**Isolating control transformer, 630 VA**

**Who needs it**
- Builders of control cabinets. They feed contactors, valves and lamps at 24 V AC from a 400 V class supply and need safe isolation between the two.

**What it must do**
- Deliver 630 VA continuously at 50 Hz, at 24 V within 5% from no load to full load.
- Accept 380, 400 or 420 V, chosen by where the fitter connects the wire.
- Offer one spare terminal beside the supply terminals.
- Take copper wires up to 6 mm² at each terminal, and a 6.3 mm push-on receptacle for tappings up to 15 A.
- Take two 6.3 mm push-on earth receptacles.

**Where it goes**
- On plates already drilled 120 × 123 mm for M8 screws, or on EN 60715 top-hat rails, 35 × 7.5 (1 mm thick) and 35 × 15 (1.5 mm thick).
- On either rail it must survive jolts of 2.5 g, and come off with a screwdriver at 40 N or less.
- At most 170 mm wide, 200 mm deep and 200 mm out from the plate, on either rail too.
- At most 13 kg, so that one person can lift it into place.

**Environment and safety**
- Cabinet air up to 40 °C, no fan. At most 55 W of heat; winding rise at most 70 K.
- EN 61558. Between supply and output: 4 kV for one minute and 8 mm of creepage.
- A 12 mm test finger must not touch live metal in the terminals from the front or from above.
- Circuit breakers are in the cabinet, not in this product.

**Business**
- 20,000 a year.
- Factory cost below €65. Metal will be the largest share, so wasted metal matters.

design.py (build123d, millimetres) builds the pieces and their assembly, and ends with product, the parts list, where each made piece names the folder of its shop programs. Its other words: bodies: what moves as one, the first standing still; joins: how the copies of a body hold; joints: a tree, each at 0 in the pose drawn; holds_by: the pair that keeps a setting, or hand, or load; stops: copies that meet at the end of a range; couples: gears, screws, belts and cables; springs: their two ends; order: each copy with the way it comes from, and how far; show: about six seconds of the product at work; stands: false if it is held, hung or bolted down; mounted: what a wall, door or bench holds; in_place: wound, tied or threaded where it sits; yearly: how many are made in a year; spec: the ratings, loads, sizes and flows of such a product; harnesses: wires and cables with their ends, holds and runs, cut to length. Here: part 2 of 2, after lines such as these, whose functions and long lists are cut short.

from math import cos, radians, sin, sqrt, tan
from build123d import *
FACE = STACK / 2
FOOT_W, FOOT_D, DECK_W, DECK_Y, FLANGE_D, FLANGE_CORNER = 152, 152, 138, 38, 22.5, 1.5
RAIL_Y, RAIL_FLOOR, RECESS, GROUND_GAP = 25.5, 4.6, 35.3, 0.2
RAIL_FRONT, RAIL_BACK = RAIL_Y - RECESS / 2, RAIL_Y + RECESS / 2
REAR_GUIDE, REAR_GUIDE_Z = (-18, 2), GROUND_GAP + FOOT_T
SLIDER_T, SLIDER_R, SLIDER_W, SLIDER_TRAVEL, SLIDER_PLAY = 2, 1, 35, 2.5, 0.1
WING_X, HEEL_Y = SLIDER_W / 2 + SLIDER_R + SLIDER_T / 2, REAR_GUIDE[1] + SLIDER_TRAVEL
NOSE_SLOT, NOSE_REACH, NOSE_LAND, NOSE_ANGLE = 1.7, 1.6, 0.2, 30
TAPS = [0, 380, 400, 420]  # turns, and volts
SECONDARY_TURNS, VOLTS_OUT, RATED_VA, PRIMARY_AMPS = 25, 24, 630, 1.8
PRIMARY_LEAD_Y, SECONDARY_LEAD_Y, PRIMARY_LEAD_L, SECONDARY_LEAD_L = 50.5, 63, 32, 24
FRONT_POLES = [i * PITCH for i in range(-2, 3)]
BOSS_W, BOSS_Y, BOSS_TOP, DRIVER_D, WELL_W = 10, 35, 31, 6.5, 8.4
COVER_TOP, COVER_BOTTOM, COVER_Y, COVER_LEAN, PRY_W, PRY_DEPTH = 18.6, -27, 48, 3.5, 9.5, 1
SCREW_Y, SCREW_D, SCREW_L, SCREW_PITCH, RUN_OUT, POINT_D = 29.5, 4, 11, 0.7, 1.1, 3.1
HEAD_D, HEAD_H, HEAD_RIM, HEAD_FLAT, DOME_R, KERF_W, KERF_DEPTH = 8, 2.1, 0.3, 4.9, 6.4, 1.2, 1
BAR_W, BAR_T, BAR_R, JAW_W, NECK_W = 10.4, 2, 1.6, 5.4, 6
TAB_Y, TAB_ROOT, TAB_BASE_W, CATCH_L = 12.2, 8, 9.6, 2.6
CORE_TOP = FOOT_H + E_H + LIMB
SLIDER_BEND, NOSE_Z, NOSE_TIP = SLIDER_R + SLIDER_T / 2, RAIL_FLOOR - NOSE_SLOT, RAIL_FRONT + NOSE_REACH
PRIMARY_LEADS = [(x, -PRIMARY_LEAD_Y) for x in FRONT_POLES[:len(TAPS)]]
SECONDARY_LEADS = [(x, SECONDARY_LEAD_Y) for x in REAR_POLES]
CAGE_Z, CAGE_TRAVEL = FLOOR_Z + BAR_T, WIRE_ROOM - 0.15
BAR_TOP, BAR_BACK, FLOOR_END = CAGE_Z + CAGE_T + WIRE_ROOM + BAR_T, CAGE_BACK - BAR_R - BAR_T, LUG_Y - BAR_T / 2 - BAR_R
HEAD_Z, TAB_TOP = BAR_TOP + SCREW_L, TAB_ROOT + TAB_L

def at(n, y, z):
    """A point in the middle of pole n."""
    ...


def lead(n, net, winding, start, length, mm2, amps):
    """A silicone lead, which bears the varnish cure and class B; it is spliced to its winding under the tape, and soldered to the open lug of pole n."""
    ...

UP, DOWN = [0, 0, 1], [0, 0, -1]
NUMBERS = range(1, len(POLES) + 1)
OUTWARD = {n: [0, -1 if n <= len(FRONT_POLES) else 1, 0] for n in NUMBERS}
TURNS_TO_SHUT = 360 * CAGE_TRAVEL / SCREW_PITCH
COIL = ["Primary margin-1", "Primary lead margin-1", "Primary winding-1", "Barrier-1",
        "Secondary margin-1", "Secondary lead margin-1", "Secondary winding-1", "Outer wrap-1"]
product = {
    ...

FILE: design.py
    "order": [
        {"put": ["Foot-1"]},
        {"put": ["E core-1"], "from": UP, "travel": 20},
        {"group": "coil", "steps": [{"put": ["Bobbin-1"]}, *[{"put": [name], "in_place": "wound"} for name in COIL]]},
        {"put": ["@coil"], "from": UP, "travel": 85},
        {"group": "yoke", "steps": [{"put": ["I core-1"]}, {"put": ["Earth tab-1"], "from": [-1, 0, 0], "travel": 20}]},
        {"put": ["@yoke"], "from": UP, "travel": 40},
        # Core and coil are varnished here, with the earth tab's blades capped; terminals and slider go on clean
        *[step for n in NUMBERS for step in (
            {"group": f"contact {n}", "steps": [
                {"put": [f"Current bar-{n}"]},
                {"put": [f"Flat tab-{n}"], "from": UP, "travel": 20},
                {"put": [f"Clamp cage-{n}"], "from": OUTWARD[n], "travel": 20},
                {"put": [f"Terminal screw-{n}"], "from": UP, "travel": 15}]},
            {"group": f"terminal {n}", "steps": [{"put": [f"Terminal housing-{n}"]}, {"put": [f"@contact {n}"], "from": OUTWARD[n], "travel": 40}]},
            {"put": [f"@terminal {n}"], "from": UP, "travel": 65})],
        *[{"put": [f"Terminal cover-{n}"], "from": OUTWARD[n], "travel": 35} for n in NUMBERS],
        *[{"put": [f"Marker-{n}"], "from": UP, "travel": 20} for n in NUMBERS],
        {"put": ["Rail slider-1"], "path": [[0, REAR_GUIDE[1] - REAR_GUIDE[0] + 1, 0], [0, 0, -15]]},  # greased where it rubs on the deck
        {"put": ["Slider spring-1"], "from": DOWN, "travel": 15},  # bowed round the finger, it slides up the lugs and drops into their seats
        {"put": ["Rating label-1"], "from": [1, 0, 1], "travel": 60},
    ],
    "harnesses": [
        *[lead(n, f"PRI {tap}", "Primary winding-1", start, PRIMARY_LEAD_L, 1, PRIMARY_AMPS) for n, tap, start in zip(NUMBERS, TAPS, PRIMARY_LEADS)],
        *[lead(n, net, "Secondary winding-1", start, SECONDARY_LEAD_L, 6, RATED_VA / VOLTS_OUT)
          for n, net, start in zip(NUMBERS[len(FRONT_POLES):], ("SEC 0", "SEC 24"), SECONDARY_LEADS)],
    ],
    "show": [
        {"move": {"release": SLIDER_TRAVEL}, "seconds": 1}, {"move": {"release": 0}, "seconds": 0.5},
        {"move": {f"tighten {n}": TURNS_TO_SHUT for n in NUMBERS}, "seconds": 2.5},
        {"move": {f"tighten {n}": 0 for n in NUMBERS}, "seconds": 2},
    ],
    "stands": False, "mounted": ["Foot-1"],
    # An open unit for a cabinet, not short-circuit-proof: the cabinet's breakers protect both windings
    "spec": {
        "volts": 400, "amps": RATED_VA / VOLTS_OUT, "hz": 50, "ka": 0.8, "watts_lost": 45, "cooling": "AN", "ip": 0,
        "watts": RATED_VA, "size": [FOOT_W, 2 * (FACE + COVER_Y + COVER_LEAN), CORE_TOP + BOSS_TOP], "grams": 11600,
        "loads": [{"joint": "release", "newtons": 100},
                  {"on": "Rail slider-1", "newtons": 350, "way": DOWN, "at": [WING_X, RAIL_FRONT + NOSE_REACH / 2, NOSE_Z]},  # each nose, at 3 g
                  {"on": "Terminal screw-3", "newtons": 60, "way": DOWN, "at": at(3, SCREW_Y, HEAD_Z + HEAD_H - KERF_DEPTH)},  # screwdriver
                  {"on": "Current bar-3", "newtons": 80, "way": OUTWARD[3], "at": at(3, SCREW_Y, BAR_TOP - BAR_T)},  # pull on a 6 mm2 wire
                  {"on": "Flat tab-3", "newtons": 80, "way": DOWN, "at": at(3, TAB_Y, TAB_TOP)}],  # push-on receptacle
        "work": [{"drive": "tighten 1", "by": "hand", "out": "clamp 1", "travel": CAGE_TRAVEL, "newtons": 2200}],
        "mates": [["Foot-1", "DIN foot", [0, RAIL_Y, RAIL_FLOOR], UP], ["E core-1", "EI core 150"], ["Bobbin-1", "EI bobbin 150"]],
    },
}
